Households with hard floors, rugs and pets want their floors kept clean without daily work. They need a robot vacuum that also mops in the same pass, with a mains dock that charges it and empties its dust into a throw-away bag. It must find its way in dark rooms and under beds, stop at stairs, and cross door sills. The owner should be able to clear hair from it, fill it and change the bag without tools.

We supply it to a large appliance maker that reopens its contract with us every year. Motors, bearings and sensors must therefore be common types that can be sourced afresh without a redesign, and the build must not depend on one supplier's special part.

We are a plastics moulder with an assembly hall. Our presses draw no part deeper than 160 mm. Assembly is by hand with electric screwdrivers, and no step may need measuring or fitting.

| Need | Target or limit |
|---|---|
| Output | 60,000 a year |
| Robot's body | at most 360 mm across, 105 mm high |
| Dock, cord aside | at most 270 wide, 210 deep, 300 mm high |
| Robot and dock together | at most 5.1 kg |
| Mains supply | 230 V, European socket, at most 620 W |
| Carried load | 0.35 kg of dust and water |
| Room | at least 0.18 l of dust, 0.24 l of water |
| Dock's bag | at least 1 l |
| Suction at the fan | at least 7,000 Pa |
| Travel | at least 0.25 m/s |
| Cleaning time, lowest suction | at least 90 minutes |
| Door sill | 15 mm |
| Safety | IEC 60335-2-2; 60 N pull on the mains cord |

# The design

**Weight, sills and stairs**

1. **Loads.** I split the 5.1 kg into 3.1 for the robot and 2.0 for the dock. Loaded, the robot weighs (3.1 + 0.35) × 9.81 = 34 N. On a sill one wheel may carry half, 17 N.

2. **Balance.** From front to rear lie caster, battery, roller, drive wheels, bin, and mops with the fan above them. The full bin pulls back with 0.35 kg × 46 mm = 16 kg mm about the axle. The battery, 75 mm ahead, gives back 0.205 × 75 = 15. Placed as far behind, it would cost 31, more than two steel counterweights beside the caster return (0.23 × 113 = 26). So battery and weights both go in front.

3. **Seeing in the dark.** A camera would keep the robot at its 77 mm deck, but it needs light. A lidar in an 81 mm turret sees all round, but for four narrow posts, and brings the height to 95 mm. Four chassis columns carry turret and lidar, so a knock doesn't pass through the shell.

4. **Wheels that follow the floor.** The belly is 11 mm up and the mop discs rise only 2.5 mm on their stems, so a 15 mm sill can lift the robot by 12.5 mm. Fixed wheels would then hang. Each 70 mm wheel sits on an arm that drops 25 mm.
   - A motor in line with the axle would reach 31 mm inward from the wheel, into the roller's housing. I put it on the arm's pivot, 52.8 mm from the axle, where it doesn't swing and its leads only twist by 30°.
   - With the arm up, the wheel spring is stretched from 47 to 80 mm and pulls with 12.5 N, so it alone presses the tyre down with 12.5 × 22.2 / 52.3 = 5.3 N; the arm's upper stop passes on the rest of the load. With the arm fully down, the spring's share falls to about 4 N.
   - Three spur stages give 3.5 × 3.5 × 4.67 = 57 to 1. At 4,600 rpm that is 80 rpm, or 0.29 m/s.

5. **Ramps.** The bumper's lower edge is 18 mm up. Behind it the chassis' rim rises at 53°, the caster fork at 32° and the roller guard at 35°, so a sill lifts each instead of catching it. The mop discs' rims slope up at 30° to a height of 7 mm. That is enough behind the wheels, which have lifted the robot by then, but not in reverse.

**Dry dirt, then water**

6. **Roller.** It floats about 5 mm in a hinged frame, with three rubber blades and three bristle strips. It slips onto a hexagon, so with the snap-on guard off it comes out by hand for cleaning.

7. **Mops.** A dragged cloth wipes only at travelling speed. Two 115 mm discs at 160 rpm move at nearly 1 m/s at the rim, and as they turn opposite ways their side forces cancel. Springs press each down with 2.8 N. Three equal gearboxes, 43 to 1, drive mops and side brush, and share pinions, compound gears and bearing type with the wheels.

8. **One bin for both.** A separate tank at the rear would need the room of the mop drives. Dust takes the middle of the bin, about 92 × 49 × 54 mm less the filter, or 0.21 l. Water takes both wings and a channel below, 0.27 l.

| Axis | Needs | Has |
|---|---|---|
| Wheel, docking | 3.7 N / 2 × 35 mm = 0.065 N m | 0.14 rated |
| Wheel, 15 mm sill | 17 N × 28.7 mm = 0.49 N m | 0.5 peak |
| Mop, disc fully up | 0.5 friction × 4.2 N × 38 mm = 0.08 N m | 0.1 rated |
| Side brush | bristle drag, to be tested | 0.1 rated, 1.4 N at the tips |
| Roller | bristle drag, to be tested | 0.06 rated, 3 N at the tips |

At 0.5 N m the last wheel stage carries 0.5 / 0.0168 = 30 N. On teeth 4 mm wide of module 0.6, with a form factor of 0.3, that is 42 MPa, which acetal bears at a stall. The wheel's 8 × 16 × 5 ball bearing takes about 37 N from the tyre. Lidar, fan and turbine come with their own motors and bearings.

**Emptying without a valve motor**

9. **Suction from the dock.** The robot's own fan gives 8 kPa; a 600 W turbine in the dock gives 16. Its suction opens a rubber flap at the bin's rear, while the robot's fan pulls the same flap shut. Dirt goes through a tunnel, a lipped mouth and a riser into the bag.

10. **Docking force.** Two sprung posts press on the charging plates with 1.1 N each, and the mouth's lip with about 1.5 N: 3.7 N in all. The wheels push with 2 × 0.14 / 0.035 = 8 N, and the wheel springs alone give the tyres a grip of about 0.6 × 10.6 = 6.4 N, to which the weight on the arms' stops adds. Standing still, the mops would drag with another 0.5 × 5.6 = 2.8 N and leave little push to spare, so the controller keeps them turning until the robot has docked. The contacts are 70 mm up, well above the mops' water.

11. **Splitting the dock.** A single housing would be over 250 mm deep, beyond our presses. I split it at 116 mm: turbine and mains supply below, the bag's chamber above. The chamber is then the deepest draw, at 256.5 − 116 = 140.5 mm of the 160 allowed. At 16 kPa the lid carries about 226 × 141 mm × 0.016 = 510 N, hence the ribs under it and the 3 mm chamber wall.

**Making**

- Housings, frames and the wheel arms' cases: injection-moulded ABS, mostly 1.6 to 3 mm thick with 0.6° of draft. The dock's base and lower housing, near the mains, are V0 grade.
- Small gears, the gearboxes' covers, the upright gearboxes' cases and the caster fork: acetal. Output gears: glass-filled PA6, for the driving hexagons.
- Front window and dock panel: dark PC, through which the infrared passes.
- Roller core and riser: extruded. Counterweights: sintered. Springs: coiled, or stamped from strip. Contacts: nickelled phosphor bronze.
- Seals: moulded EPDM and silicone; flaps, blades and gaskets cut from sheet.
- Bought: motors of sizes 370 and 385, 688 bearings, lidar, fan, turbine, pump, four-cell pack, supply, switches and sensors.

**Leads and hoses**

- Looms run over the wheel housings to the rear. Pump and speaker have plug families of their own, so they can't go into a 14.4 V socket.
- One silicone hose leads from tank to pump, and one from the pump to a nozzle over each mop.
- In the dock, a clamp takes the pull on the cord.

**Assembly and service**

1. Build wheel arms, roller unit, caster and upright gearboxes aside.
2. Fit caster, weights, cliff sensors, pump and speaker to the chassis.
3. Lay in the roller unit and the arms, screw on the wheel housings and hook in the springs.
4. Add gearboxes, tunnel, fan, main board, lidar and turret.
5. Plug in the top shell's leads, close it, and hang the bumper.
6. From below fit battery, roller, guard, brush and mops; from above, bin and top panel.
7. In the dock, fit panel, supply, clamp and turbine to the base. Add the housings, riser, rim, bag and lid.

The owner lifts out panel, bin and bag, and pulls off guard, caster, side brush and mops by hand. The battery needs a screwdriver.

**Check against the brief**

| Target | Verdict |
|---|---|
| 60,000 a year | not shown: nearly every piece is moulded, stamped or bought, which suits the number, but press hours and the time for hand assembly, with about 100 screws a set, have to be worked out |
| Robot 360 × 105 mm | met: 320 × 95, and 324 over a mop's edge; only the side brush's soft bristles reach further |
| Dock 270 × 210 × 300 mm | met: 244 × about 190 × 270, over lid, posts and hinge |
| 5.1 kg | estimated at 4.9 before the changes that are still open; to be weighed with them |
| 230 V, 620 W | met on nominal ratings only: charging and emptying at once would draw 600 + 20 V × 1.2 A = 624 W or more, so the dock's board switches the contacts off while the turbine runs, and has 620 − 600 = 20 W left for itself. The turbine's tolerance could use up more than that, so its order must cap the draw at 600 W |
| 0.35 kg load | met: 0.27 of water, 0.08 of dust |
| 0.18 l and 0.24 l | met: 0.21 and 0.27 |
| Bag 1 l | met: 1.2 l, five to six full bins |
| 7,000 Pa | met by the fan's 8,000 rating; loss at the roller to be tested |
| 0.25 m/s | met: 0.29 |
| 90 minutes | to be tested: 14.4 V × 2.6 Ah = 37 Wh allows 25 W on average |
| 15 mm sill | missed forwards on a square edge: wheel torque has almost no margin, and the tyres need friction of 28.7 / 20 = 1.4, not 0.6, or lugs that hook onto it. Deeper lugs and wheel motors with more peak torque have to be tried, and the gears recalculated for them; missed in reverse, where the mop discs catch, so the controller turns the robot round to cross forwards |
| Stairs | to be tested forwards, where the front sensor looks 33 mm ahead of the caster's tread; missed in reverse, as no sensor looks behind. A fall could hurt someone below, so the rear needs cliff sensors too, with room to be found beside the emptying tunnel |
| IEC 60335-2-2, cord pull | to be tested |
| Common bought parts | partly missed: brushed motors and bearings are common sizes, but another make of lidar, fan, turbine or pump may need new mounts. The turbine has its rubber mount and collar to adapt it; the other three must get an adapter each, and all four be tried with a second make, so that no housing changes. The seats of cliff sensors and homing receiver are moulded to one shape, so a second make that fits must be found for each, or the seat altered |
| No fitting | partly missed: slots and crush ribs take up moulding scatter in the gearboxes, which is to be tested, and most glued foams lie against moulded edges, but the bin's inlet flap, the roller guard's rubber lip, the roller frame's sleeve, the muffler, the mops' hook discs and the dock's feet, elbow and bag holder are still placed by eye. The flap overlaps its opening by only 2 mm at each side, so all of them must get such edges, or stops, too. Screwdrivers alone don't do either: tank bottom, dock rim and tufts are welded, and pins, pinions and bearings pressed in. I ask our hall's manager whether it can have a welder and hand presses |
| Hair, water and bag without tools | met for roller, caster, tank and bag; a side brush on a screw would need a tool, so a magnet holds it, as with the mops, its pull to be tested |

Trade-offs still open: the mops don't lift, so the owner takes them off before carpet. With rugs about, that is daily work, but a lift would need more drives and room. I ask the buyer whether rugs may have a run of their own with the mops off; on a mopping run the robot must then keep off them, by areas that the owner marks on its map. The dock neither washes them nor fills the tank, which is handwork too, so I put that to the buyer as well. With mops off and bin full, I estimate the centre of mass only 5 mm ahead of the axle, which leaves little reserve on a ramp: at a slope of 1 in 8, a centre more than 8 × 5 = 40 mm up lies behind the tyres' contact, and the caster lifts. Its height has to be worked out, and the counterweights enlarged if it is too great, within the 5.1 kg.

The model that follows doesn't yet have the deeper lugs, the stronger wheel motors, the rear cliff sensors, the three adapters and the edges and stops for the pieces placed by eye. I won't release it without all of them, the buyer's and the hall's answers, a settled balance on ramps and a proven climb over the sill.

design.py (build123d, millimetres) builds the pieces and their assembly, and ends with product, the parts list, where each made piece names the folder of its shop programs. Its other words: bodies: what moves as one, the first standing still; joins: how the copies of a body hold; joints: a tree, each at 0 in the pose drawn; stops: copies that meet at the end of a range; couples: gears, screws, belts and cables; followers: pushed along until they touch; rolls: how it runs on the floor; springs: their two ends; cables: drawn only; order: each copy with the way it comes from, and how far; show: about six seconds of the product at work; along: threaded on before the wire is fixed; bends: pressed aside as the other moves; limbs: a latch, tab or flap that bends as part of its piece; yearly: how many are made in a year; spec: the ratings, loads, sizes and flows of such a product; drives: what moves each axis; tools: tool points with their payload. Part 1 of 4:

FILE: design.py
"""Robot vacuum and mop with its self-emptying dock. The robot's centre stands over the origin; it drives toward -y, and +x is its left."""

from math import acos, atan2, cos, degrees, hypot, pi, radians, sin, sqrt, tan

from build123d import *


def polar(radius, angle, centre=(0, 0)):
    return centre[0] + radius * cos(radians(angle)), centre[1] + radius * sin(radians(angle))


def pair(*points):
    """Each point, and its twin on the robot's right."""
    return [(side * x, y) for x, y in points for side in (1, -1)]


def ahead(radius, *angles):
    """Points at so many degrees to each side of straight ahead."""
    return pair(*(polar(radius, angle - 90) for angle in angles))


def slope(angle):
    return tan(radians(angle))


# Mouldings
WALL, THIN, DRAFT, PRESS, LAND, SKIRT_T = 2, 1.6, 0.6, 0.05, 2.8, 0.8
FILLET, THIN_FILLET, DOCK_FILLET, RIB_FILLET = WALL / 2, THIN / 2, 1.5, 0.6  # inside corners have half their wall for a radius
SHELL_GATE, RIM_GATE, LOWER_GATE, UPPER_GATE, SCAR_DEPTH = (0, 84), (0, 180), (0, 260), (0, 276), 0.6  # where sprues stand, and the room that their scars get
PILOT, SMALL_PILOT, CLEAR, SMALL_CLEAR, BOSS = 2.3, 1.7, 3.2, 2.5, 6  # for thread-forming screws 2.9 and 2.2

# The robot's outside
RADIUS, HEIGHT, SKIRT, DECK, LEAN = 160, 95, 18, 77, 3.4
DECK_FRONT, BUMPER_INNER, BUMPER_TOP, BUMPER_FOOT = 137, 141.5, 76, 25
BUMPER_END, END_ANGLE, END_GAP, BUMPER_TRAVEL, END_REBATE = 0.5, 38, 5.5, 4, (-30, -3)
WINDOW, WINDOW_Z = 45, (29, 67)
CHEEK, CHEEK_Z = 52, (BUMPER_FOOT, 68.5)  # the raised panels beside the window
TURRET, TURRET_R, TURRET_BORE, TURRET_POST = (0, -25), 40.5, 36.8, 19
KEYS, KEY_ARC, KEY_HALF = pair((15, -109.5)), (103, 119), 30
GRILLE_FROM, GRILLE_STEP, GRILLE_COLUMNS, GRILLE_Z, GRILLE_PITCH, GRILLE_ROWS = 10, 2.5, 8, 34.5, 5, 7
CONTACT_X, CONTACT_Z = 52.5, 70

# Chassis and top shell
FLOOR, FLOOR_R, LEDGE, LEDGE_R, RIM, FRONT_WALL, FRONT_TOP, DISH_FILLET = 11, 134, 20.4, 141, 148.2, 147.6, 52, 2
PANEL, CEILING, STEP, APRON, TOWER_TOP = DECK - WALL, DECK - 2 * WALL, 73.6, 62, 63
TOWERS = pair((47, -115), (112, 56), (38, 139))
MAGNETS, MAGNET_Z, MAGNET_SEAT = pair((75, -50), (92, 112)), 72.8, 6.1
GUIDE_PINS, GUIDE_PLAY = [(0, -143.6), *pair((141.5, -27))], (0.1, 0.5, 0.5)
BUMPER_SCREWS = ahead(155.6, 21, 57, 86)
LEAF_R, LEAF_ANGLE, LEAF_REACH, LEAF_HALF, STRIP_T = 142, 39, 8.7, 41.5, 0.4
BUMP_SWITCHES = pair((BUMPER_SCREWS[0][0], -126.5))
CLIFF_SENSORS, CLIFF_Z, CLIFF_POCKET = [(0, -147.9), *pair((117.3, -72.8))], (21.6, 33), 26.5  # one 33 ahead of the caster's tread, one ahead of each wheel
BATTERY_X, BATTERY_Y, BATTERY_ROOF, NICHE_HALF, NICHE_Y = (-51, 83), (-94.4, -55.6), 34, 11.5, -109.4
BATTERY_SCREWS, BATTERY_SEAT = [*pair((36, -101)), (89.5, -88)], 13.6
WEIGHT_X, WEIGHT_Y, WEIGHT_R, WEIGHT_H, WEIGHT_SEAT = (13, 50), (-130, -97), 135.5, 21, 17.5  # a counterweight on each side of the caster
WEIGHT_SCREWS, WEIGHT_SINK = pair((33, -117)), 3
BOARD_Z, BOARD_T, BOARD_X, BOARD_Y, TONGUE_X, TONGUE_Y, BOARD_EAR = 42, 1.6, (-52, 72), (-108, -50), 36, -140, (92, -70)
BOARD_SCREWS = [(-45, -60), (66, -60), (-45, -90), (66, -90), *pair((29, -134))]
PLUGS = {"fan": (60, -78), "receiver": (45.5, -56), "left plate": (80, -74.5), "left mop": (45, -63), "roller": (23.5, -55), "left wheel": (61, -68), "battery": (64, -101.5), "left sensors": (54, -86.5),
         "pump": (-24, -66), "right mop": (-24, -73), "right plate": (-24, -80), "speaker": (-24, -87), "lidar": (5, -73.5), "right wheel": (-39, -68), "side brush": (-43.5, -97),
         "right sensors": (-43.5, -104), "front cliff": (10, -112), "keys": (25, -111)}  # the main board's sockets, JST PH, XH, EH and ZH; the battery's, JST VH, is on its underside
KEY_PLUG, DOCK_PLUGS = (0, -97), {"supply": (-28, 60), "bag": (-30, 84)}
KEY_BOARD_Z, KEY_BOARD_X, KEY_BOARD_Y, KEY_SCREWS = 65.4, 42, (-122, -92), pair((37, -108))
LIDAR_EARS, LIDAR_Z, COLUMN, NOTCH = pair((34, 33), (34, -33)), 66, 7, (12.5, 5, 69.5)  # NOTCH: half width, depth and floor of the finger notch
PLATE_Z, PLATE_SCREW_R, RECEIVER_Z, RECEIVER_SCREW = 59, 147.5, 62, (16, 149)
PUMP, PUMP_Z, PUMP_SCREW, SPEAKER, SPEAKER_ANGLE = (-116, 76), 23, (-130, 71), (-134, 55), 22
VALVE, WATER_INLET, NOZZLES, NOZZLE_Z, HOSE_Z = (-86, 19.5), (-86, 82), pair((104, 78)), 21, (51, 57)

# Spur gears and their cases
MODULE, BACKLASH, SHIFT = 0.6, 0.1, 0.3
PINION, WHEEL_TEETH, BIG, ROLLER_PINION = 12, 56, 42, 24
STAGE, LAST_STAGE, ROLLER_STAGE = (MODULE * teeth / 2 for teeth in (PINION + BIG, PINION + WHEEL_TEETH, ROLLER_PINION + BIG))
CASE, ROOM, ROLLER_ROOM, CASE_R, HEX, STUB, PIN = 1.8, 12.4, 8.2, 15.5, 6.5, 5, 2
BEARING_BORE, BEARING_D, BEARING_W, ARM_BEARING = 8, 16, 5, 8.2  # ball bearing 688 2RS
MOTOR_D, MOTOR_L, MOTOR_HOLES, MOTOR_SOCKET = 24.4, 30.8, 8.5, 11  # brushed motor, size 370
ROLLER_MOTOR_D, ROLLER_MOTOR_L = 27.7, 38  # brushed motor, size 385
PIN_SLOT, GEAR_GATE = 0.5, 2.8  # the lengthwise play of a wheel arm's second gear pin; a gear's gate, from its axis
GEAR_LEVELS = (0.3, 4.6, 8.6)  # second compound gear, first compound gear, pinion

# Drive wheels on sprung arms
WHEEL_D, WHEEL_W, HUB_D, TRACK, LUGS = 70, 18, 62, 226, 20
ARM_AXES = [(0, 0), (LAST_STAGE, 0), (LAST_STAGE + STAGE, 0), (LAST_STAGE + 2 * STAGE, 0)]
ARM, ARM_X, ARM_TILT, ARM_SWING, ARM_R, SLEEVE_D, TRUNNION = ARM_AXES[-1][0], 137.2, 8, 30, 19.6, 28, 6
ARM_SCREWS, ARM_EAR, LEVER, LEVER_W, TRIP_R, TRIP_D = [(-15.6, 15.6), (-15.6, -15.6), (40, -18.3)], 9.3, 23, 6, 20, 4
PIVOT_Y, PIVOT_Z = polar(ARM, 180 - ARM_TILT, (0, WHEEL_D / 2))
WELL_X, WELL_Y, WELL_ROOF, FENDER, WELL_GAP = (102.5, 140.2), (-67.2, 38), 57, 71, (132, -58.5)
WELL_SCREWS, EAR_T, DROP_SWITCH, SWITCH_EAR = [(106, 43), (133, 43), (127.8, -72)], 2.7, (128.8, -37.5), 10
SPRING_X, SPRING_D, SPRING_WIRE, WHEEL_SPRING_L = ARM_X - 1.5, 7, 0.8, 75
HOOK_Y, HOOK_Z = polar(LEVER_W / 2, ARM_SWING / 2, polar(LEVER, 90 + ARM_SWING / 2, (PIVOT_Y, PIVOT_Z)))
TRIP_Y, TRIP_Z = polar(TRIP_R, 90 - ARM_SWING / 2, (PIVOT_Y, PIVOT_Z))  # the lever's pin, with the wheel hanging
DROP_PRESS = 1.5  # the pin meets the drop switch in the last 3.3 of the wheel's 25 mm of drop

# Caster
CASTER, TRAIL, CASTER_D, CASTER_W = (0, -121), 6, 22, 16
CASTER_WELL, CASTER_ROOF, STEM_D, AXLE, SOCKET_TOP, FORK_TOP = 43, 30.5, 5, 3, 38.2, 26.5

# Roller in its floating frame
ROLLER_Y, ROLLER_D, ROLLER_HALF, CORE_D, HOOD_R, HOOD_FOOT, HOOD_X = -23, 38, 79, 20, 20, 6, (-88, 85)
ROLLER_Z, ROLLER_COVER_X, ROLLER_TILT, ROLLER_SLIDE, BRISTLE_R, GUARD_MOUTH = ROLLER_D / 2, 95, 62, 7, 19.6, 15.2  # the bristles reach 0.6 into the floor and 0.5 into the comb
ROLLER_AXES, ROLLER_SCREWS = [(0, 0), (STAGE, 0), (STAGE + ROLLER_STAGE, 0)], [(15, 18), (15, -18)]
FRAME_PIVOT, FRAME_ARM, FRAME_SWING, KEEPER_SCREWS, KEEPER_Z = (13, 31), 58, 8, pair((71.5, 12)), 33.7
RAMP_Y, RAMP_ANGLE, RAMP_T, HOOK_FEET = (-40.5, -51), 35, 1.8, {1: HOOD_FOOT, -1: HOOD_FOOT + 4}  # the rear hooks stand on the guard's sole, the front ones on its ramp
INLET_X, INLET_Z, SNOUT_END, GUARD_HOOKS, COMB_TEETH, COMB_PITCH = 26, (24, 38), 12, (-42, 42), 13, 11

# Side brush and mops
BRUSH, BRUSH_R, BRUSH_ARMS, BRUSH_ANGLE = (-97, -86), 74, 3, 182
MOPS, MOP_D, MOP_T, MOP_FLOAT, MOP_RIM = pair((59, 89)), 115, 4, (-1.5, 2.5), (56.5, 7.2)
MOP_HEX, MOP_FLANGE, MOP_MAGNET, MOP_SPRING_D, MOP_WIRE, HUB_TOP = 9.2, (18, 16.4), (12, 8.6), 17.6, 1, 17.6  # flange and magnet: diameter, and the level that faces the disc
UPRIGHTS, UPRIGHT_Z, FOLD = {"side brush": (BRUSH, -43), "left mop": (MOPS[0], 68), "right mop": (MOPS[1], 112)}, 24.8, 55
UPRIGHT_AXES = [(0, 0), polar(STAGE, FOLD), polar(STAGE, 0, polar(STAGE, FOLD)), (STAGE * (1 + 2 * cos(radians(FOLD))), 0)]
UPRIGHT_EARS = [(17.4, -12), (17.4, 32)]

# Bin with its tank, ducts and fan
BIN_X, BIN_Y, BIN_Z, DUST_X, DUST_FLOOR, FILTER_X, FILTER_Y, FILLS = 98, (19, 72), (14.6, 72.6), 46, 19, 34, 60.5, pair((80, 45.5))
PORT_X, PORT_Z, OUTLET_X, OUTLET_Z = 23, (20, 29), 27, (36, 43)
FLAP_T, FLAP_SEAT, FLAP_SWING, INLET_FLAP, PORT_FLAP = 1, 70.8, 50, (INLET_X + 2, INLET_Z[0] - 2, INLET_Z[1] + 6), (PORT_X + 3, PORT_Z[0] - 1.5, PORT_Z[1] + 4.5)
DUCT_X, DUCT_Y, DUCT_ROOF, FAN, FAN_Z = 30, 73.3, 33, (0, 114), 46
FAN_SCREWS, EXHAUST_SCREWS, EXHAUST_X, EXHAUST_Y = [*pair((32.5, 129)), (-32.5, 99)], [(32.5, 78), (92, 78)], (37, 110), (82, 102)
PLENUM, PLENUM_Z, MUFFLER = [(110, 102.5), (110, 82), (122, 60), (143, 43), (143, 23)], (29.5, 68.5), (22, 32, 4)  # its back wall runs round the tower and the wheel well
GRIP_W, GRIP_Y, GRIP_DEPTH = 18, (31, 60), 15

# The dock's outside
DOCK_X, DOCK_Y, DOCK_H, DOCK_CORNER, FOOT = 120, (164, 319), 270, 14, 1.5
SEAM, RIM_SEAM, LID_EDGE, OVERHANG = 116, 256.5, 263.5, 2
PANEL_TOP, PANEL_WRAP, RECESS_R, RECESS_DEPTH, INDICATOR = 100, 183, 245, 20, (38, 3)
VENT_Y, VENT_L, VENT_STEP, VENT_Z, VENT_H, VENT_PITCH, VENT_COLUMNS, VENT_ROWS = 213, 19, 23.5, 35, 3, 6, 3, 7
RECESS_CENTRE, POST, POST_BLEND, MOUTH_X, MOUTH_Z = (0, DOCK_Y[0] + RECESS_DEPTH - RECESS_R), (14.6, 18.6), 2, 40, (15, 44)

# Inside the dock
DOCK_WALL, DOCK_TOWERS, DOCK_FEET = 2.5, pair((103, 200), (103, 303)), pair((85, 198), (85, 303))
POST_FLANGE, POST_TRAVEL, POST_IN, DOCK_BOARD_Y, DOCK_BOARD_X, DOCK_BOARD_Z = 186.6, 5, 2, 193.2, 76, (50, 94)
DOCK_BOARD_SCREWS, PANEL_SCREWS = pair((70, 56), (70, 80)), pair((72, 16))
BEAM_X, BEAM_Z, BAFFLE_PEGS = 7, 83, pair((19, 83))
BAG_GASKET, COLLAR_Y, CARD_T, BAG_SLOT, CLAMP_Y, CLAMP_Z, CLAMP_T = 3, 2.15, 1.9, 4.6, 309, (6, 10), 3
RISER, RISER_D, RISER_WALL, RISER_Z, BAG_Y, BAG_SWITCH = (0, 216), 32, 1.5, (44, 202), 239, (-4, 246.5)
BAG_WALL, RIB_T, FLOOR_RIB, LID_RIB, RIB_PITCH, BAG_FOOT = 3, 1.5, 12, 11, 28, 3  # the chamber bears the turbine's full 16 kPa with 22 MPa at most
TURBINE, SHROUD_R, SHROUD_Z, SHROUD_HOLE, COLLAR_T, TURBINE_GASKET = (58, 262), 51, 11.5, (0, 38), 2.3, 76
SHROUD_SCREWS = [polar(38, angle, TURBINE) for angle in (60, 180, 300)]
SUPPLY, SUPPLY_SCREWS, CORD, PLUG = (-68, 255), [(-68, 211), (-68, 299)], (-20, 8), (-62, 362)
HINGE, HINGE_X, HINGE_PITCH, HINGE_PIN, HINGE_BORE, LID_LUGS, LID_SWING = (324.5, 259.5), 70, 6.6, 30, 1.97, 4, 100
LID_GASKET, GASKET_LAND, LID_MAGNETS, RIM_FLANGE = 5, 0.5, pair((56, 180)), 11


def skin(z):
    """The radius of the robot's wall at a height."""
    return RADIUS - (z - SKIRT) * slope(LEAN)


def dock_inset(z):
    """How far the dock's wall stands in at a height: both housings narrow toward their seam."""
    return (SEAM - FOOT - abs(z - SEAM)) * slope(DRAFT)


def place(point, z=0, angle=0):
    return Location((*point, z), (0, 0, angle))


def spot(frame, point):
    """Where a point of a frame lies in plan."""
    return tuple((frame * Pos(*point)).position)[:2]


UPRIGHT_FRAMES = {name: place(at, UPRIGHT_Z, angle) for name, (at, angle) in UPRIGHTS.items()}
CONTACT_ANGLE = 90 - degrees(acos(CONTACT_X / skin(CONTACT_Z)))
PLATE_SCREWS = pair(polar(PLATE_SCREW_R, 90 - CONTACT_ANGLE))
CLAMP_SCREWS = [(CORD[0] + side * 7, CLAMP_Y) for side in (1, -1)]
LIDAR_SCREWS = [(TURRET[0] + x, TURRET[1] + y) for x, y in LIDAR_EARS]
POST_FACE = sqrt((skin(CONTACT_Z - 4.5) + 1.7) ** 2 - CONTACT_X**2)


# ---------------------------------------------------------------- sketches

def rect(u0, u1, v0, v1, r=0):
    with BuildSketch() as sketch:
        with Locations(((u0 + u1) / 2, (v0 + v1) / 2)):
            RectangleRounded(abs(u1 - u0), abs(v1 - v0), r) if r else Rectangle(abs(u1 - u0), abs(v1 - v0))
    return sketch.sketch


def discs(d, *centres, bore=0):
    with BuildSketch() as sketch:
        with Locations(*(centres or [(0, 0)])):
            Circle(d / 2)
            if bore:
                Circle(bore / 2, mode=Mode.SUBTRACT)
    return sketch.sketch


def polygon(*corners, r=0):
    if sum(a[0] * b[1] - a[1] * b[0] for a, b in zip(corners, corners[1:] + corners[:1])) < 0:
        corners = corners[::-1]
    with BuildSketch() as sketch:
        Polygon(*corners, align=None)
        if r:
            fillet(sketch.vertices(), r)
    return sketch.sketch


def slot(a, b, width):
    with BuildSketch() as sketch:
        with Locations(((a[0] + b[0]) / 2, (a[1] + b[1]) / 2)):
            SlotCenterToCenter(hypot(b[0] - a[0], b[1] - a[1]), width, rotation=degrees(atan2(b[1] - a[1], b[0] - a[0])))
    return sketch.sketch


def hexagon(across):
    with BuildSketch() as sketch:
        RegularPolygon(across / 2, 6, major_radius=False)
    return sketch.sketch


def hull(*circles):
    """The belt line round circles (centre, radius), given anticlockwise."""
    normals = [degrees(atan2(b[1] - a[1], b[0] - a[0]) - acos((r - s) / hypot(b[0] - a[0], b[1] - a[1]))) for (a, r), (b, s) in zip(circles, circles[1:] + circles[:1])]
    with BuildSketch() as sketch:
        with BuildLine():
            for k, (centre, r) in enumerate(circles):
                after, s = circles[(k + 1) % len(circles)]
                CenterArc(centre, r, normals[k - 1], (normals[k] - normals[k - 1]) % 360)
                Line(polar(r, normals[k], centre), polar(s, normals[k], after))
        make_face()
    return sketch.sketch


def teeth(count, shift):
    """Involute teeth at 20 degrees, the first on +x."""
    pitch = MODULE * count / 2
    base, tip, root = pitch * cos(radians(20)), pitch + MODULE * (1 + shift), pitch - MODULE * (1.25 - shift)
    roll = lambda r: tan(acos(base / r)) - acos(base / r)
    half = lambda r: degrees((MODULE * (pi / 2 + 2 * shift * slope(20)) - BACKLASH) / (2 * pitch) + roll(pitch) - roll(max(r, base)))
    flank, edges = (root, (max(root, base) + tip) / 2, tip), []
    for k in range(count):
        at = 360 * k / count
        up, down = ([polar(r, at + side * half(r)) for r in flank] for side in (-1, 1))
        edges += [Edge.make_three_point_arc(*up), Edge.make_line(up[-1], down[-1]), Edge.make_three_point_arc(*down[::-1]), Edge.make_line(down[0], polar(root, at + 360 / count - half(root)))]
    return Face(Wire(edges))


def both(sketch):
    """A sketch and its mirror image on the robot's right."""
    return sketch + sketch.mirror(Plane.YZ)


def around(sketch, count, start=0):
    return Sketch() + [sketch.rotate(Axis.Z, start + 360 * k / count) for k in range(count)]


# ---------------------------------------------------------------- features

PLANES = {"x": (Plane.YZ, 1), "y": (Plane.XZ, -1), "z": (Plane.XY, 1)}  # sketches lie in (y, z), (x, z) and (x, y)


def prism(sketch, start, end, along="z", draft=DRAFT):
    """A sketch extruded from the level start, where it has its size, to the level end, narrowing by the draft."""
    plane, way = PLANES[along]
    plane, run = plane.offset(way * start), plane.z_dir * way * (end - start)
    solids = [Solid.extrude(plane * face, run) for face in sketch.faces()]
    if draft:
        solids = [s.draft([f for f in s.faces() if abs(f.normal_at().dot(plane.z_dir)) < 0.01], Plane(plane.origin, z_dir=run), draft) for s in solids]
    return Part(solids)


def turned(*profile, at=(0, 0)):
    """A profile of (radius, z) revolved about an upright axis; a third number rounds that corner."""
    section = polygon(*(corner[:2] for corner in profile)).face()
    for r, z, radius in (corner for corner in profile if len(corner) > 2):
        section = section.fillet_2d(radius, [section.vertices().sort_by_distance((r, z))[0]])
    return Solid.revolve(Plane.XZ * section, 360, Axis.Z).moved(Pos(*at))


def edges_at(shape, z):
    return shape.edges().filter_by(Plane.XY).filter_by_position(Axis.Z, z - 0.01, z + 0.01)


def rounded(solid, z, radius):
    """A solid with its edges at the level z rounded."""
    return solid.fillet(radius, edges_at(solid, z))


def is_corner(shape, edge):
    """Whether the faces at an edge meet at an angle."""
    normals = [face.normal_at(edge @ 0.5) for face in shape.faces() if edge in face.edges()]
    return normals[0].get_angle(normals[-1]) > 30


def blunted(solid, radius, where):
    """A solid with its sharp edges rounded, where their middles meet the condition."""
    return solid.fillet(radius, [edge for edge in solid.edges() if where(edge.center()) and is_corner(solid, edge)])


def round_roots(builder, radius, where=lambda edge: True):
    """Fillets the corners in which the last feature meets the piece."""
    fillet(builder.edges(Select.NEW).filter_by(where), radius)


def pad(sketch, root, tip, along="z", draft=DRAFT):
    add(prism(sketch, root, tip, along, draft))


def rib(sketch, tip, root, along="z"):
    """A pad whose sketch gives its size at the tip."""
    add(prism(sketch, tip, root, along, -DRAFT))


def plate(sketch, start, end, along="z"):
    add(prism(sketch, start, end, along, 0))


def pocket(sketch, mouth, floor, along="z", draft=DRAFT):
    cut(prism(sketch, mouth, floor, along, draft))


def pierce(sketch, start, end, along="z"):
    cut(prism(sketch, start, end, along, 0))


def cut(*solids):
    add(list(solids), mode=Mode.SUBTRACT)


def holes(profile, points, mouth, floor, along):
    """Cuts a turned profile of (radius, depth) at each point."""
    plane, way = PLANES[along]
    inward = way * (1 if floor > mouth else -1)
    pin = turned((0, 0), *((r, inward * depth) for r, depth in profile), (0, way * (floor - mouth)))
    cut(*(pin.moved(plane.offset(way * mouth).location * Pos(*point)) for point in points))


def bore(d, points, mouth, floor, along="z", lead=0.3):
    """Seats with a lead-in chamfer; a deep one has draft down to a straight land at its floor."""
    r, deep = d / 2, abs(floor - mouth)
    run = deep - LAND - lead
    wide = r + max(run * slope(DRAFT), 0.04) if run > 0.3 else r
    holes([(wide + lead, 0), (wide, lead), *([(r, deep - LAND)] if run > 0.3 else []), (r, deep)], points, mouth, floor, along)


def pilot(d, points, mouth, floor, along="z"):
    """Tapered holes with a lead-in chamfer, as for screws; they have their size 4 mm in."""
    r = lambda depth: d / 2 + (4 - depth) * slope(DRAFT)
    holes([(r(0.3) + 0.25, 0), (r(0.3), 0.3), (r(abs(floor - mouth)), abs(floor - mouth))], points, mouth, floor, along)


def scar_dish(at, face, way=1, d=12):
    """A shallow dish in a face, opposite the scar of its neighbour's gate."""
    pocket(discs(d, at), face, face + way * SCAR_DEPTH, draft=60)


def bosses(points, tip, root, depth, along="z"):
    """Screw bosses with their pilot holes."""
    rib(discs(BOSS, *points), tip, root, along)
    pilot(PILOT, points, tip, tip + depth * (1 if root > tip else -1), along)


# ---------------------------------------------------------------- the robot's body

def cone(inset, z0=0, z1=DECK + 1):
    """All that lies so far inside the robot's leaning wall."""
    return turned((0, z0), (skin(z0) - inset, z0), (skin(z1) - inset, z1), (0, z1))


def behind(gap):
    """The plan behind the bumper's slanted ends, a gap away from them."""
    y = lambda x: BUMPER_END + gap + (x - BUMPER_INNER) * slope(END_ANGLE)
    return polygon((-175, y(175)), (-125, y(125)), (125, y(125)), (175, y(175)), (175, 175), (-175, 175))


def front_arc(outer, angle):
    """A wall round the front, so many degrees to each side."""
    return discs(2 * outer, bore=2 * (outer - THIN)) & polygon((0, 0), polar(200, -90 - angle), (0, -400), polar(200, angle - 90))


def key_outline(grow):
    return discs(2 * (KEY_ARC[1] + grow), bore=2 * (KEY_ARC[0] - grow)) & rect(-KEY_HALF - grow, KEY_HALF + grow, -RADIUS, 0)


def battery_outline(grow):
    return rect(BATTERY_X[0] - grow, BATTERY_X[1] + grow, BATTERY_Y[0] - grow, BATTERY_Y[1] + grow, 3 + grow)


def battery_bay(grow):
    """The pack's bay, and beside it the niche in which a finger pushes its plug home."""
    x = PLUGS["battery"][0]
    return battery_outline(grow) + rect(x - NICHE_HALF - grow, x + NICHE_HALF + grow, NICHE_Y - grow, BATTERY_Y[0] + 8, 3 + grow)


def cliff_outlines(grow, places=CLIFF_SENSORS):
    return Sketch() + [rect(x - 5.8 - grow, x + 5.8 + grow, y - 2.8 - grow, y + 2.8 + grow, max(1 + grow, 0.5)) for x, y in places]


def bin_outline(grow):
    return rect(-BIN_X - grow, BIN_X + grow, BIN_Y[0] - grow, BIN_Y[1] + grow, 4 + grow)


def well_wall():
    """The wall round the left wheel, open at the corner where the arm comes near the bumper."""
    (x0, x1), (y0, y1), (x, y) = WELL_X, WELL_Y, WELL_GAP
    return polygon((x0 - WALL, y0 - THIN), (x, y0 - THIN), (x, y0), (x0, y0), (x0, y1), (x1, y1), (x1, y), (x1 + THIN, y), (x1 + THIN, y1 + WALL), (x0 - WALL, y1 + WALL))


def saddles(side):
    """The bores that a wheel arm swings in: the motor's sleeve runs in the inner wall, the trunnion in the outer."""
    bores = (SLEEVE_D, WELL_X[0] - 3.2, WELL_X[0] + 1), (TRUNNION, WELL_X[1] - 1, WELL_X[1] + 3)
    return [prism(discs(d + 0.4, (PIVOT_Y, PIVOT_Z)), side * x0, side * x1, "x", 0) for d, x0, x1 in bores]


def make_chassis():
    top = FLOOR + WALL
    gear_posts = [spot(frame, ear) for frame in UPRIGHT_FRAMES.values() for ear in UPRIGHT_EARS]
    posts = [(pair(*WELL_SCREWS), PIVOT_Z), (BOARD_SCREWS[4:], BOARD_Z), (FAN_SCREWS + EXHAUST_SCREWS[:1], DUCT_ROOF), (EXHAUST_SCREWS[1:], FAN_Z), (KEEPER_SCREWS, KEEPER_Z),
             ([SPEAKER], 32)]
    columns = [(LIDAR_SCREWS[:2], LIDAR_Z - WALL, FLOOR), (LIDAR_SCREWS[2:], LIDAR_Z - WALL, BATTERY_ROOF), (BUMP_SWITCHES, APRON - THIN, FLOOR)]
    with BuildPart() as chassis:
        add(turned((0, FLOOR), (RIM, FLOOR), (RIM, LEDGE + WALL), (LEDGE_R - 1, LEDGE + WALL, DISH_FILLET + WALL), (FLOOR_R - 1, top, DISH_FILLET), (0, top)))
        plate(discs(2 * (skin(LEDGE + WALL) - WALL - 0.3), bore=2 * RIM - 4) & rect(-RADIUS, RADIUS, 24, RADIUS), FLOOR, LEDGE + WALL)
        rib(front_arc(FRONT_WALL, 56) - rect(-WINDOW + 5, WINDOW - 5, -RADIUS, 0), FRONT_TOP, LEDGE + 1)
        round_roots(chassis, THIN_FILLET, lambda edge: edge.geom_type == GeomType.CIRCLE and edge.radius < FRONT_WALL - 1)
        # wells for wheels, battery and caster
        rib(both(well_wall() + rect(WELL_SCREWS[2][0] - 1, WELL_SCREWS[2][0] + 1, WELL_SCREWS[2][1], WELL_Y[0] - 1)), PIVOT_Z, FLOOR)
        round_roots(chassis, THIN_FILLET, lambda edge: edge.length > 50 and not WELL_X[0] - 1 < abs(edge.center().X) < WELL_X[1] + 1)
        add(rounded(prism(discs(CASTER_WELL + 2 * THIN, CASTER), FLOOR, CASTER_ROOF + WALL), CASTER_ROOF + WALL, THIN_FILLET + THIN))
        round_roots(chassis, THIN_FILLET)
        rib(discs(STEM_D + 4, CASTER), SOCKET_TOP, CASTER_ROOF)
        round_roots(chassis, FILLET)
        add(rounded(prism(battery_bay(WALL), FLOOR, BATTERY_ROOF + WALL), BATTERY_ROOF + WALL, WALL))
        round_roots(chassis, RIB_FILLET)
        pad(battery_ears(1.8), FLOOR, BATTERY_SEAT + 3.2)
        rib(discs(BOSS, *BATTERY_SCREWS), 25, FLOOR)
        # walls of the emptying tunnel, corners of the bin's bay, saddles of the roller frame, collars of the upright gearboxes
        rib(both(rect(DUCT_X - THIN, DUCT_X, DUCT_Y, RADIUS)) & discs(2 * (skin(DUCT_ROOF) - WALL - 0.3)), DUCT_ROOF, FLOOR)
        round_roots(chassis, THIN_FILLET, lambda edge: abs((edge % 0.5).X) < 0.5)
        rib(both(rect(BIN_X + 0.5, BIN_X + 2.1, 50, 68) + rect(77, 94, BIN_Y[0] - 1.8, BIN_Y[0] - 0.2) + rect(40, 76, BIN_Y[1] + 0.2, BIN_Y[1] + 1.8)), 21, FLOOR)
        round_roots(chassis, RIB_FILLET)
        rib(both(rect(FRAME_ARM + 3.6, FRAME_ARM + 6, FRAME_PIVOT[0] - 6, FRAME_PIVOT[0] + 5)), KEEPER_Z, FLOOR)
        rib(discs(23.6, BRUSH, *MOPS, bore=20.4), 21, FLOOR)
        round_roots(chassis, THIN_FILLET, lambda edge: edge.center().Y > 0)
        # splash walls before and behind the roller, the cliff sensors' pockets, and columns under the turret and the bumper's switches
        rib(rect(-WELL_X[0] + 1, BATTERY_X[0] - 1, -57, -55.4) + rect(-FRAME_ARM + 2, FRAME_ARM - 2, 4.6, 6.2), 20, FLOOR)
        round_roots(chassis, RIB_FILLET, lambda edge: edge.center().Y > 0)
        rib(cliff_outlines(1.5), CLIFF_POCKET, FLOOR)
        for points, height, root in columns:
            rib(discs(COLUMN, *points), height, root)
            pilot(PILOT, points, height, height - 9)
        rib(discs(3, *NOZZLES), NOZZLE_Z, FLOOR)
        rib(discs(9.4, *TOWERS), TOWER_TOP, FLOOR)
        round_roots(chassis, RIB_FILLET, lambda edge: edge.is_closed)
        for points, height in posts:
            bosses(points, height, FLOOR, 9)
        bosses([PUMP_SCREW], PUMP_Z + 8, FLOOR, 9)
        bosses([WATER_INLET], 19, FLOOR, 6.9)
        rib(both(Pos(*WEIGHT_SCREWS[0]) * around(rect(0, 9, -0.6, 0.6), 4, 45)), WEIGHT_SEAT, FLOOR)  # the counterweights' seats
        bosses(WEIGHT_SCREWS, WEIGHT_SEAT + WEIGHT_SINK - 0.2, FLOOR, 8)
        bosses(BOARD_SCREWS[:4], BOARD_Z, BATTERY_ROOF + 1, 6.9)
        cut(turned((0, 0), (170, 0), (170, LEDGE), (LEDGE_R, LEDGE, DISH_FILLET), (FLOOR_R, FLOOR, DISH_FILLET + WALL), (0, FLOOR)))
        pad(discs(23.4, BRUSH), 20.8, FLOOR)
        pocket(discs(20.5, BRUSH), UPRIGHT_Z, top)
        rib(discs(BOSS, *gear_posts[1:]), UPRIGHT_Z - CASE, top - 0.5)
        pad(discs(BOSS, gear_posts[0]), UPRIGHT_Z - CASE, 15.5)
        pilot(PILOT, gear_posts[1:], UPRIGHT_Z - CASE, top + 2)
        pilot(PILOT, gear_posts[:1], UPRIGHT_Z - CASE, 16.6)
        # from below
        for points, height in posts:
            pocket(discs(3.4, *points), FLOOR, height - 10.5)
        for points, height, root in columns:
            pocket(discs(4.4 if root == FLOOR else 3.6, *points), root - FILLET, height - 10.5)
        pocket(discs(7.4, *TOWERS), FLOOR, TOWER_TOP - WALL)
        pierce(discs(CLEAR, *TOWERS), TOWER_TOP - 3, TOWER_TOP)
        cut(rounded(prism(battery_bay(0), FLOOR, BATTERY_ROOF), BATTERY_ROOF, FILLET))
        pocket(battery_ears(0.2), FLOOR, BATTERY_SEAT + THIN)
        pilot(PILOT, BATTERY_SCREWS, BATTERY_SEAT + THIN, 23.8)
        x, y = PLUGS["battery"]
        pierce(rect(x - 8, x + 8, y - 6.5, y + 6.5, 1), BATTERY_ROOF - 1, BATTERY_ROOF + 3)  # the board's JST VH socket, 11.8 x 8.5, looks down through it
        cut(rounded(prism(discs(CASTER_WELL, CASTER), FLOOR, CASTER_ROOF), CASTER_ROOF, THIN_FILLET))
        bore(STEM_D + 0.2, [CASTER], CASTER_ROOF, SOCKET_TOP, lead=0.5)
        pierce(both(rect(WELL_X[0] + 0.4, WELL_X[1] - 0.4, -60, WELL_Y[1] - 0.4)), FLOOR, LEDGE + 3)
        pierce(rect(HOOD_X[0] - ROLLER_SLIDE - 0.5, WELL_X[0] - 3, -52, 4, 2), FLOOR, top + FILLET)
        pierce(discs(13, BRUSH) + discs(MOP_FLANGE[0] + 1, *MOPS), FLOOR, 17)
        pierce(discs(1.2, *NOZZLES), FLOOR, NOZZLE_Z)
        pocket(cliff_outlines(0.12), CLIFF_POCKET, CLIFF_Z[0])
        pocket(cliff_outlines(-0.5), FLOOR, CLIFF_Z[0])
        for side in (1, -1):
            cut(*saddles(side))
            pierce(slot(FRAME_PIVOT, (FRAME_PIVOT[0], 40), 5.4), side * (FRAME_ARM + 3), side * (FRAME_ARM + 7), "x")
    return chassis.part


def battery_ears(grow):
    """The three ears of the battery cover, each tied to the nearest edge."""
    inside = lambda x, y: (min(x, BATTERY_X[1] - 5), max(y, BATTERY_Y[0] + 5))
    return Sketch() + [slot(point, inside(*point), 10 + 2 * grow) for point in BATTERY_SCREWS]


def make_battery_cover():
    with BuildPart() as cover:
        plate(battery_bay(-0.25), FLOOR, FLOOR + WALL)
        pad(battery_ears(0) - battery_outline(-2), FLOOR, BATTERY_SEAT + THIN)
        pierce(battery_outline(-0.25), FLOOR + WALL, 20)
        pierce(discs(6.6, *BATTERY_SCREWS), FLOOR, BATTERY_SEAT)
        pierce(discs(CLEAR, *BATTERY_SCREWS), FLOOR, 20)
    return cover.part


def make_counterweight():
    # it keeps the caster down with the mops off and the tank full; turned over, it fits the other side
    half, tower, boss = WEIGHT_H / 2, TOWERS[0], BATTERY_SCREWS[0]
    notches = discs(CASTER_WELL + 2 * THIN + 1, CASTER) + slot(tower, polar(10, 0, tower), 11.4) + slot(boss, polar(10, 90, boss), BOSS + 1)
    with BuildPart() as weight:
        plate((rect(*WEIGHT_X, *WEIGHT_Y) & discs(2 * WEIGHT_R)) - notches, -half, half)
        fillet([edge for edge in weight.edges().filter_by(Axis.Z) if is_corner(weight.part, edge)], 1)
        for side in (1, -1):
            pocket(discs(BOSS + 1.5, WEIGHT_SCREWS[0]), side * half, side * (half - WEIGHT_SINK), draft=8)
        pierce(discs(CLEAR, WEIGHT_SCREWS[0]), -half, half)
    return weight.part


def grille(columns):
    """Slanted slots in a herringbone, seen from the side."""
    slots = []
    for column in columns:
        y = skin(50) * sin(radians(GRILLE_FROM + column * GRILLE_STEP))
        for row in range(GRILLE_ROWS):
            centre, angle = (y, GRILLE_Z + row * GRILLE_PITCH), 40 if (row + column) % 2 == 0 else 140
            slots.append(slot(polar(-1.9, angle, centre), polar(1.9, angle, centre), 1.5).face())
    return Sketch(slots)


def under_deck(z):
    """The inner radius of the two walls behind the bumper's ends; they lean as the outer wall does."""
    return RIM + 0.3 + (STEP - WALL - z) * slope(LEAN)


def make_top_shell():
    with BuildPart() as shell:
        add(cone(0, SKIRT, PANEL) & prism(behind(END_GAP), PANEL, SKIRT, draft=-DRAFT))
        add(turned((0, STEP - WALL), (FRONT_WALL, STEP - WALL), (FRONT_WALL, STEP), (DECK_FRONT, STEP), (DECK_FRONT, PANEL), (0, PANEL)))
        cut(rounded(cone(WALL, 0, CEILING), CEILING, FILLET) & prism(behind(END_GAP + 2.5), CEILING, 0, draft=-DRAFT))
        cut(turned((0, 0), (under_deck(0), 0), (under_deck(STEP - WALL), STEP - WALL), (DECK_FRONT - WALL, STEP - WALL), (DECK_FRONT - WALL, CEILING, FILLET), (0, CEILING)))
        pad(front_arc(FRONT_WALL, 56), STEP - 1, APRON)
        round_roots(shell, THIN_FILLET, lambda edge: edge.geom_type == GeomType.CIRCLE and edge.radius < FRONT_WALL - 1)
        # the well that the bin is lifted from, and the seats of the panel's magnets
        rib(bin_outline(2.1) - bin_outline(0.7), 56, CEILING + 1)
        round_roots(shell, THIN_FILLET, lambda edge: not bin_outline(1.4).is_inside(tuple(edge @ 0.5)[:2]))
        pierce(bin_outline(0.5), CEILING, PANEL)
        pad(discs(12.4, *MAGNETS), CEILING + 1, MAGNET_Z - 3.5)
        pierce(discs(9.4, *MAGNETS), MAGNET_Z, PANEL)
        pierce(discs(MAGNET_SEAT, *MAGNETS), MAGNET_Z - 2, MAGNET_Z)
        pierce(discs(2 * TURRET_R + 2, TURRET) + key_outline(0.2), CEILING, PANEL)
        pierce(Sketch() + [slot((x, y + play), (x, y + BUMPER_TRAVEL - play), 4.1 + 2 * play) for (x, y), play in zip(GUIDE_PINS, GUIDE_PLAY)], STEP - WALL - THIN_FILLET, STEP)
        # a notch for the finger that lifts the panel, and collars that rest on the turret's ears
        half, deep, floor = NOTCH
        notch = lambda grow: rect(-half - grow, half + grow, skin(PANEL) - deep - grow, 170, 3 + grow)
        add(prism(notch(THIN), CEILING + 0.5, floor - THIN) & cone(1))
        pocket(notch(0), PANEL, floor)
        rib(discs(8.6, *LIDAR_SCREWS, bore=6.2), LIDAR_Z + THIN + 0.2, CEILING + 0.5)
        for points, tip in ((TOWERS, TOWER_TOP), (KEY_SCREWS, KEY_BOARD_Z + BOARD_T), (PLATE_SCREWS, PLATE_Z), ([RECEIVER_SCREW], RECEIVER_Z + 4)):
            bosses(points, tip, CEILING + 0.5, PANEL - 1 - tip)
        bosses(ahead(LEAF_R, LEAF_ANGLE), APRON, STEP - 1, 10)
        # flank grilles, with a blind column at each end
        for side in (1, -1):
            pierce(grille(range(GRILLE_COLUMNS)), side * 130, side * 170, "x")
            cut(prism(grille((-1, GRILLE_COLUMNS)), side * 128, side * 170, "x", 0) - cone(0.6))
        # in the rear wall: emptying port, homing window and the charging plates' slots
        cut(prism(rect(-DUCT_X + THIN, DUCT_X - THIN, LEDGE + WALL, DUCT_ROOF, 2) + rect(-8, 8, RECEIVER_Z - 4, RECEIVER_Z + 4, 2)
                  + both(rect(CONTACT_X - 5.5, CONTACT_X + 5.5, PLATE_Z - 1, PLATE_Z + 1)), 140, 170, "y", 0) - cone(WALL))
    return shell.part


def make_top_panel():
    with BuildPart() as panel:
        add(cone(0, PANEL, DECK) & prism(behind(END_GAP) + discs(2 * DECK_FRONT), PANEL, DECK, draft=0))
        chamfer(panel.edges().group_by(Axis.Z)[-1], 0.5)
        pierce(discs(2 * TURRET_R + 4.5, TURRET) + key_outline(0.2), PANEL, DECK)
        scar_dish(SHELL_GATE, PANEL)
        plate(discs(9, *MAGNETS, bore=MAGNET_SEAT), MAGNET_Z, PANEL)  # cups for the magnets
    return panel.part


def make_key_pad():
    foot = KEY_BOARD_Z + BOARD_T
    with BuildPart() as keys:
        plate(key_outline(0), foot, DECK)
        plate(key_outline(1.5), CEILING - 1.4, CEILING)  # flange under the deck
        pierce(key_outline(-1.4), foot, DECK - THIN)
        plate(discs(3.5, *KEYS), foot + 5.2, DECK - 1)  # plungers over switches 5 high
        cut(*(turned((0, DECK - 0.3), (3, DECK - 0.3), (4, DECK), (0, DECK), at=key) for key in KEYS))
    return keys.part


def turret_room():
    return turned((0, LIDAR_Z - 30), (TURRET_BORE + 0.7, LIDAR_Z - 30), (TURRET_BORE, HEIGHT - 4), (TURRET_BORE - 1.5, HEIGHT - 2.3), (0, HEIGHT - 2.3))


def make_turret_cap():
    brim, sill = HEIGHT - 7, DECK - 0.4
    with BuildPart() as cap:
        add(turned((0, LIDAR_Z), (TURRET_R + 0.7, LIDAR_Z), (TURRET_R + 0.5, sill - 0.3), (TURRET_R - 1.3, sill), (TURRET_R - 1.3, brim), (TURRET_R, HEIGHT - 4), (TURRET_R - 1, HEIGHT - 2),
                   (TURRET_R - 4, HEIGHT), (24.5, HEIGHT), (24, HEIGHT - 0.6), (0, HEIGHT - 0.6)))
        plate(Sketch() + [slot(ear, (0.8 * ear[0], 0.8 * ear[1]), 8) for ear in LIDAR_EARS], LIDAR_Z, LIDAR_Z + THIN)  # ears
        pierce(discs(CLEAR, *LIDAR_EARS), LIDAR_Z, LIDAR_Z + THIN)
        cut(turret_room())
        # four windows between four posts
        windows = rect(-TURRET_POST + 1.8, TURRET_POST - 1.8, sill + 0.7, brim - 0.1, 1) + both(rect(TURRET_POST + 1.8, 50, sill + 0.7, brim - 0.1, 1))
        for side in (1, -1):
            pocket(windows, 0, side * 45, "x", -DRAFT)
    return cap.part


def window_outline(grow):
    return rect(-WINDOW - grow, WINDOW + grow, WINDOW_Z[0] - grow, WINDOW_Z[1] + grow, 3 + grow)


def end_tabs(grow):
    """The bumper's ends reach down into the lower strip."""
    return prism(both(rect(150, 170, 1 - grow, 30)), BUMPER_FOOT + 1, SKIRT + WALL - grow, draft=2)


def cheek_ring():
    low, high = CHEEK_Z
    return turned((skin(low) - 1, low), (skin(low) + 0.3, low), (skin(high - 1) + 0.6, high - 1), (skin(high) + 0.2, high), (skin(high) - 1, high))


def make_bumper():
    shoulder, under = BUMPER_TOP - 4, BUMPER_TOP - WALL
    with BuildPart() as bumper:
        add(turned((skin(BUMPER_FOOT) - WALL, BUMPER_FOOT), (skin(BUMPER_FOOT), BUMPER_FOOT), (skin(shoulder), shoulder), (skin(BUMPER_TOP) - 1.2, BUMPER_TOP), (BUMPER_INNER + 0.5, BUMPER_TOP),
                   (BUMPER_INNER, BUMPER_TOP - 0.5), (BUMPER_INNER, under), (skin(under) - 2.6, under, FILLET), (skin(shoulder) - WALL, shoulder)))
        add(turned((skin(BUMPER_FOOT) - WALL, BUMPER_FOOT), (skin(BUMPER_FOOT), BUMPER_FOOT), (skin(BUMPER_FOOT) - 0.2, SKIRT + WALL), (skin(BUMPER_FOOT) - 1.8, SKIRT + WALL)) & end_tabs(0))
        add(cheek_ring() & prism(both(rect(CHEEK, 180, CHEEK_Z[0] - 5, CHEEK_Z[1] + 0.5, 4)), -170, 30, "y", 0))
        pocket(behind(0), 0, DECK, draft=0.6)
        pierce(window_outline(0.1), -170, -140, "y")
        cut(prism(both(rect(150, 170, *END_REBATE)), BUMPER_FOOT, BUMPER_FOOT + 1.5, draft=0) - cone(0.5))  # a dark line over the strip at each end
        # ribs that take the strip's screws, and pins that guide it in the top shell
        rib(discs(4.4, *BUMPER_SCREWS), BUMPER_FOOT, shoulder - 8)
        add(prism(discs(4.4 + 2 * (shoulder - 8 - BUMPER_FOOT) * slope(DRAFT), *BUMPER_SCREWS), shoulder - 8, under + 0.5, draft=-DRAFT) & cone(1.7))
        pilot(SMALL_PILOT, BUMPER_SCREWS, BUMPER_FOOT, BUMPER_FOOT + 12)
        plate(discs(4, *GUIDE_PINS), under + 0.5, under - 3)
    return bumper.part


def make_bumper_strip():
    inner, seat = RIM - 1.6, BUMPER_FOOT - 3
    with BuildPart() as strip:
        add(turned((inner, SKIRT), (RADIUS - 1.5, SKIRT), (RADIUS - 0.8, SKIRT + 1.5), (RADIUS, BUMPER_FOOT - 0.8), (RADIUS - 0.1, BUMPER_FOOT), (RADIUS - 2.2, BUMPER_FOOT), (RADIUS - 2.7, SKIRT + WALL, FILLET), (inner, SKIRT + WALL)))
        pocket(behind(0), 0, DECK, draft=0.6)
        cut(end_tabs(0.3))
        pierce(both(rect(118, WELL_X[1] + 1, -67, 0)) + discs(12, (-93, -108)) + rect(-7, 7, CLIFF_SENSORS[0][1] - BUMPER_TRAVEL - 2.6, -140, 1), SKIRT, SKIRT + WALL)  # room for the wheel arms, the side brush's post and the front sensor's view
        pad(discs(6.9, *BUMPER_SCREWS), SKIRT + 1, BUMPER_FOOT)
        pocket(discs(4.7, *BUMPER_SCREWS), SKIRT, seat)
        pierce(discs(SMALL_CLEAR, *BUMPER_SCREWS), seat, BUMPER_FOOT)
    return strip.part


def make_window():
    with BuildPart() as window:
        add(prism(window_outline(0), -170, -140, "y", 0) & (cone(0) - cone(WALL)))
        add(prism(window_outline(2), -170, -140, "y", 0) & (cone(WALL) - cone(WALL + 1.1)))  # rim behind the bumper's wall
        cut(prism(window_outline(-1.5), -140, -170, "y", 0) & cone(WALL))
    return window.part


def bend(corner, inner, start, angle):
    """A bend of strip, seen from the side: corner is its centre."""
    return discs(2 * (inner + STRIP_T), corner, bore=2 * inner) & polygon(corner, polar(9, start, corner), polar(9, start + angle / 2, corner), polar(9, start + angle, corner))


TAB, LEAF_BEND, LEAF_WING, PLATE_BEND, PLATE_HALF, PLATE_FACE = 4, 4 * STRIP_T, (1, 7.5), 2 * STRIP_T, 6.5, (1.5, 14)
LEAF_FOOT, PLATE_FOOT = LEAF_REACH - LEAF_BEND - STRIP_T, skin(PLATE_Z) - PLATE_SCREW_R - PLATE_BEND + 0.05


def make_bumper_spring():
    # a leaf on a screwed foot, drawn 0.7 into the bumper at its tips; the pair holds the bumper out with 0.7 N, and with 4 N at the end of its travel
    root = -LEAF_BEND - STRIP_T
    with BuildPart() as leaf:
        plate(rect(-TAB, TAB, -TAB, LEAF_FOOT) - discs(CLEAR), -STRIP_T, 0)
        plate(bend((LEAF_FOOT, root), LEAF_BEND, 0, 90), -TAB, TAB, "x")
        plate(rect(-TAB, TAB, root - LEAF_WING[0], root) + rect(-LEAF_HALF, LEAF_HALF, root - LEAF_WING[1], root - LEAF_WING[0]), LEAF_REACH - STRIP_T, LEAF_REACH, "y")
    return leaf.part

def make_charging_plate():
    # it lies on the rear wall; its foot goes through a slot to a boss
    corner = (PLATE_FOOT, PLATE_BEND)
    with BuildPart() as contact:
        plate(rect(-TAB, TAB, -TAB, PLATE_FOOT) - discs(CLEAR), -STRIP_T, 0)
        plate(bend(corner, PLATE_BEND, -90, 90 + LEAN), -TAB, TAB, "x")
        face = rect(-TAB, TAB, 0, PLATE_FACE[0]) + rect(-PLATE_HALF, PLATE_HALF, *PLATE_FACE)
        add(prism(face, PLATE_BEND, PLATE_BEND + STRIP_T, "y", 0).moved(Location((0, *corner), (LEAN, 0, 0))))
    return contact.part


def make_main_board():
    (x0, x1), (y0, y1), (ear_x, ear_y) = BOARD_X, BOARD_Y, BOARD_EAR
    with BuildPart() as board:
        plate(polygon((x0, y1), (x0, y0), (-TONGUE_X, y0), (-TONGUE_X, TONGUE_Y), (TONGUE_X, TONGUE_Y), (TONGUE_X, y0), (ear_x, y0), (ear_x, ear_y), (x1, ear_y), (x1, y1), r=2), 0, BOARD_T)
        pierce(Sketch() + [slot((x, y), (x, y1), COLUMN + 2) for x, y in LIDAR_SCREWS[2:]], 0, BOARD_T)  # the turret's front columns pass here
        pierce(discs(CLEAR, *BOARD_SCREWS), 0, BOARD_T)
    return board.part


def make_key_board():
    with BuildPart() as board:
        plate(rect(-KEY_BOARD_X, KEY_BOARD_X, *KEY_BOARD_Y, 2) - discs(CLEAR, *KEY_SCREWS), 0, BOARD_T)
    return board.part


# ---------------------------------------------------------------- caster

def make_caster_fork():
    top, half = FORK_TOP, CASTER_W / 2 + 0.4
    with BuildPart() as fork:
        plate(discs(CASTER_WELL - 5), top - WALL, top)
        pad(discs(STEM_D + 5), top - 1, CASTER_ROOF)
        round_roots(fork, FILLET)
        cheek = hull(((TRAIL, 8), 4), ((12, top - 1.2), 1), ((-14.4, top - 1.2), 1), ((-13.1, 17.5), 2))  # its front is the ramp that lifts the roller onto a threshold
        for side in (1, -1):
            add(prism(cheek, side * half, side * (half + 3), "x", 0) & prism(rect(side * half, side * (half + 2.4), -20, 20), top, 0))
            round_roots(fork, FILLET, lambda edge: edge.length > 20 and abs(edge.center().X) < half + 1)
        pierce(discs(AXLE - PRESS, (TRAIL, CASTER_D / 2)), -12, 12, "x")
        holes([(STEM_D / 2 + 0.3, 0), ((STEM_D - PRESS) / 2, 0.3), ((STEM_D - PRESS) / 2, CASTER_ROOF - STEM_FOOT)], [(0, 0)], STEM_FOOT, CASTER_ROOF, "z")
    return fork.part


def make_caster_roller():
    r, half = CASTER_D / 2, CASTER_W / 2
    with BuildPart() as roller:
        with BuildSketch(Plane.XZ):
            with BuildLine():
                ThreePointArc((r - 1.5, -half), (r, 0), (r - 1.5, half))
                Polyline((r - 1.5, half), (r - 3, half), (r - 3.2, 1), (3.6, 1), (3.4, half), (1.6, half), (1.6, -half), (3.4, -half), (3.6, -1), (r - 3.2, -1), (r - 3, -half), (r - 1.5, -half))
            make_face()
        revolve(axis=Axis.Z)
    return roller.part


STEM_FOOT, STEM_HEAD, STEM_TOP, GROOVE_Z, GROOVE = FORK_TOP - WALL, (8, 1.8), SOCKET_TOP + 2.4, SOCKET_TOP, (4, 1)


def stem_profile():
    r, (head, high) = STEM_D / 2, STEM_HEAD
    return [(0, STEM_FOOT - high), (head / 2, STEM_FOOT - high), (head / 2, STEM_FOOT), (r, STEM_FOOT), (r, STEM_TOP - 0.4), (r - 0.4, STEM_TOP), (0, STEM_TOP)]


def make_caster_stem():
    with BuildPart() as stem:
        add(turned(*stem_profile()))
        pierce(discs(STEM_D + 1, bore=GROOVE[0]), GROOVE_Z, GROOVE_Z + GROOVE[1])  # for an O-ring 4 x 0.8, which snaps through the socket: a hand pulls the caster out
    return stem.part


# ---------------------------------------------------------------- gears

def make_pinion():
    with BuildPart() as gear:
        plate(teeth(PINION, SHIFT), 0, 3.6)
        bore(1.95, [(0, 0)], 3.6, 0)
    return gear.part


def make_roller_pinion():
    with BuildPart() as gear:
        plate(teeth(ROLLER_PINION, SHIFT), 0, 3.2)
        plate(discs(6), 3.2, 5.4)
        bore(2.25, [(0, 0)], 5.4, 0)
    return gear.part


def make_compound_gear():
    with BuildPart() as gear:
        plate(teeth(PINION, SHIFT), 0, 4.5)
        plate(teeth(BIG, -SHIFT), 4.5, 7.5)
        pierce(discs(20, bore=7), 6.3, 7.5)
        bore(PIN + 0.1, [(0, 0)], 0, 7.5, lead=0.2)
    return gear.part


def output_gear(count, shoulder, stub, drive):
    """A gear 4 wide on z = 0, with a stub below, and above it a shoulder, the bearing's seat and the driving hexagon."""
    seat, r = 4 + shoulder, (BEARING_BORE + PRESS) / 2
    with BuildPart() as gear:
        plate(teeth(count, -SHIFT), 0, 4)
        pierce(discs(MODULE * count - 5.5, bore=10), 0, 1.8)
        plate(discs(STUB), -stub, 0)
        pad(discs(9.8), 4, seat)
        add(turned((0, seat), (r, seat), (r, seat + BEARING_W), (r - 0.2, seat + BEARING_W + 0.3), (0, seat + BEARING_W + 0.3)))
        pad(hexagon(HEX), seat + BEARING_W + 0.3, seat + BEARING_W + drive)
        pilot(PILOT, [(0, 0)], seat + BEARING_W + drive, 0)
        pocket(discs(1.8), -stub, 0)
    return gear.part


def make_wheel_gear():
    return output_gear(WHEEL_TEETH, 3.7, 2.3, 10)


def make_output_gear():
    return output_gear(BIG, 0.7, 5.5, 8.6)


def motor_holes(axis, angle):
    return [polar(side * MOTOR_HOLES, angle, axis) for side in (1, -1)]


def motor_seat(axis, angle, room, boss):
    """The hole for a motor's boss, wide enough to pass its shaft, and those of its two screws."""
    bore(boss, [axis], room + CASE, room)
    pierce(discs(2.7, *motor_holes(axis, angle)), room, room + CASE)


def bearing_seat(mouth, floor):
    """A moulded bore strays too far for a bearing, so it is wide, and six crush ribs grip the ring."""
    bore(BEARING_D + 0.2, [(0, 0)], mouth, floor)
    pad(around(discs(1.2, ((BEARING_D - 0.1) / 2 + 0.6, 0)), 6, 15), floor, floor + (4 if mouth > floor else -4))


def scar_ring(axis, face, way=1):
    """A groove in the face beside a gear, in which the scar of its gate runs free."""
    pocket(discs(2 * GEAR_GATE + 2, axis, bore=2 * GEAR_GATE - 1.6), face, face + way * 0.5)


def gear_pins(axes):
    """The cover's share of a three-stage train: collars under the compound gears, and the holes that their pins are pressed in."""
    plate(discs(5, axes[1]), 0, GEAR_LEVELS[0] - 0.1)
    pad(discs(5, axes[2]), 0, GEAR_LEVELS[1] - 0.1)
    pierce(discs(PIN - PRESS, axes[1]), -CASE, 1)
    bore(PIN - PRESS, axes[2:3], GEAR_LEVELS[1] - 0.1, -CASE, lead=0.2)


# ---------------------------------------------------------------- drive wheels

def arm_outline(inset):
    return hull((ARM_AXES[0], ARM_R - inset), (ARM_AXES[3], SLEEVE_D / 2 + 0.5 - inset))


def make_left_arm_case():
    top, motor, lean = ROOM + CASE, ARM_AXES[3], 90 - ARM_TILT - ARM_SWING / 2
    with BuildPart() as case:
        pad(arm_outline(0), 0, top)
        pad(discs(7.6, *ARM_SCREWS), 0, ARM_EAR)
        plate(slot(motor, polar(LEVER + 0.5, lean, motor), LEVER_W) - discs(2.2, polar(LEVER, lean, motor)), 0, 3)  # lever for the spring
        pad(discs(TRIP_D, polar(TRIP_R, lean, motor)), 3, 10)  # its pin works the drop switch
        cut(rounded(prism(arm_outline(1.7), 0, ROOM), ROOM, CASE / 2))
        add(turned((0, ROOM), (SLEEVE_D / 2 + 0.2, ROOM), (SLEEVE_D / 2 + 0.2, top), (SLEEVE_D / 2 - 0.04, top + 22.7), (12.95, top + 22.7), (12.7, top, THIN_FILLET), (0, top), at=motor))
        pad(discs(20), ROOM + 1, ARM_BEARING)
        round_roots(case, CASE / 2)
        pad(discs(5, ARM_AXES[1]), ROOM, 8)
        scar_ring(ARM_AXES[1], 8)
        scar_ring(ARM_AXES[2], ROOM)
        bearing_seat(ARM_BEARING, ARM_BEARING + BEARING_W)
        pierce(discs(13.6), ARM_BEARING, top)  # the lip keeps the bearing in
        bore(PIN + 0.05, ARM_AXES[1:2], 8, top)
        # the second pin stands in its long seat in the cover, and here in a slot toward the first: the two locate the case, however each moulding shrinks
        pin_slot = slot(*((ARM_AXES[2][0] + side * PIN_SLOT / 2, 0) for side in (-1, 1)), PIN + 0.05)
        pierce(pin_slot, ROOM, top)
        pocket(pin_slot, ROOM + 0.3, ROOM, draft=-45)
        motor_seat(motor, 90, ROOM, 6.5)
        pocket(discs(5.1, *ARM_SCREWS), 0, ARM_EAR - CASE)
        pierce(discs(SMALL_CLEAR, *ARM_SCREWS), ARM_EAR - CASE, ARM_EAR)
    return case.part
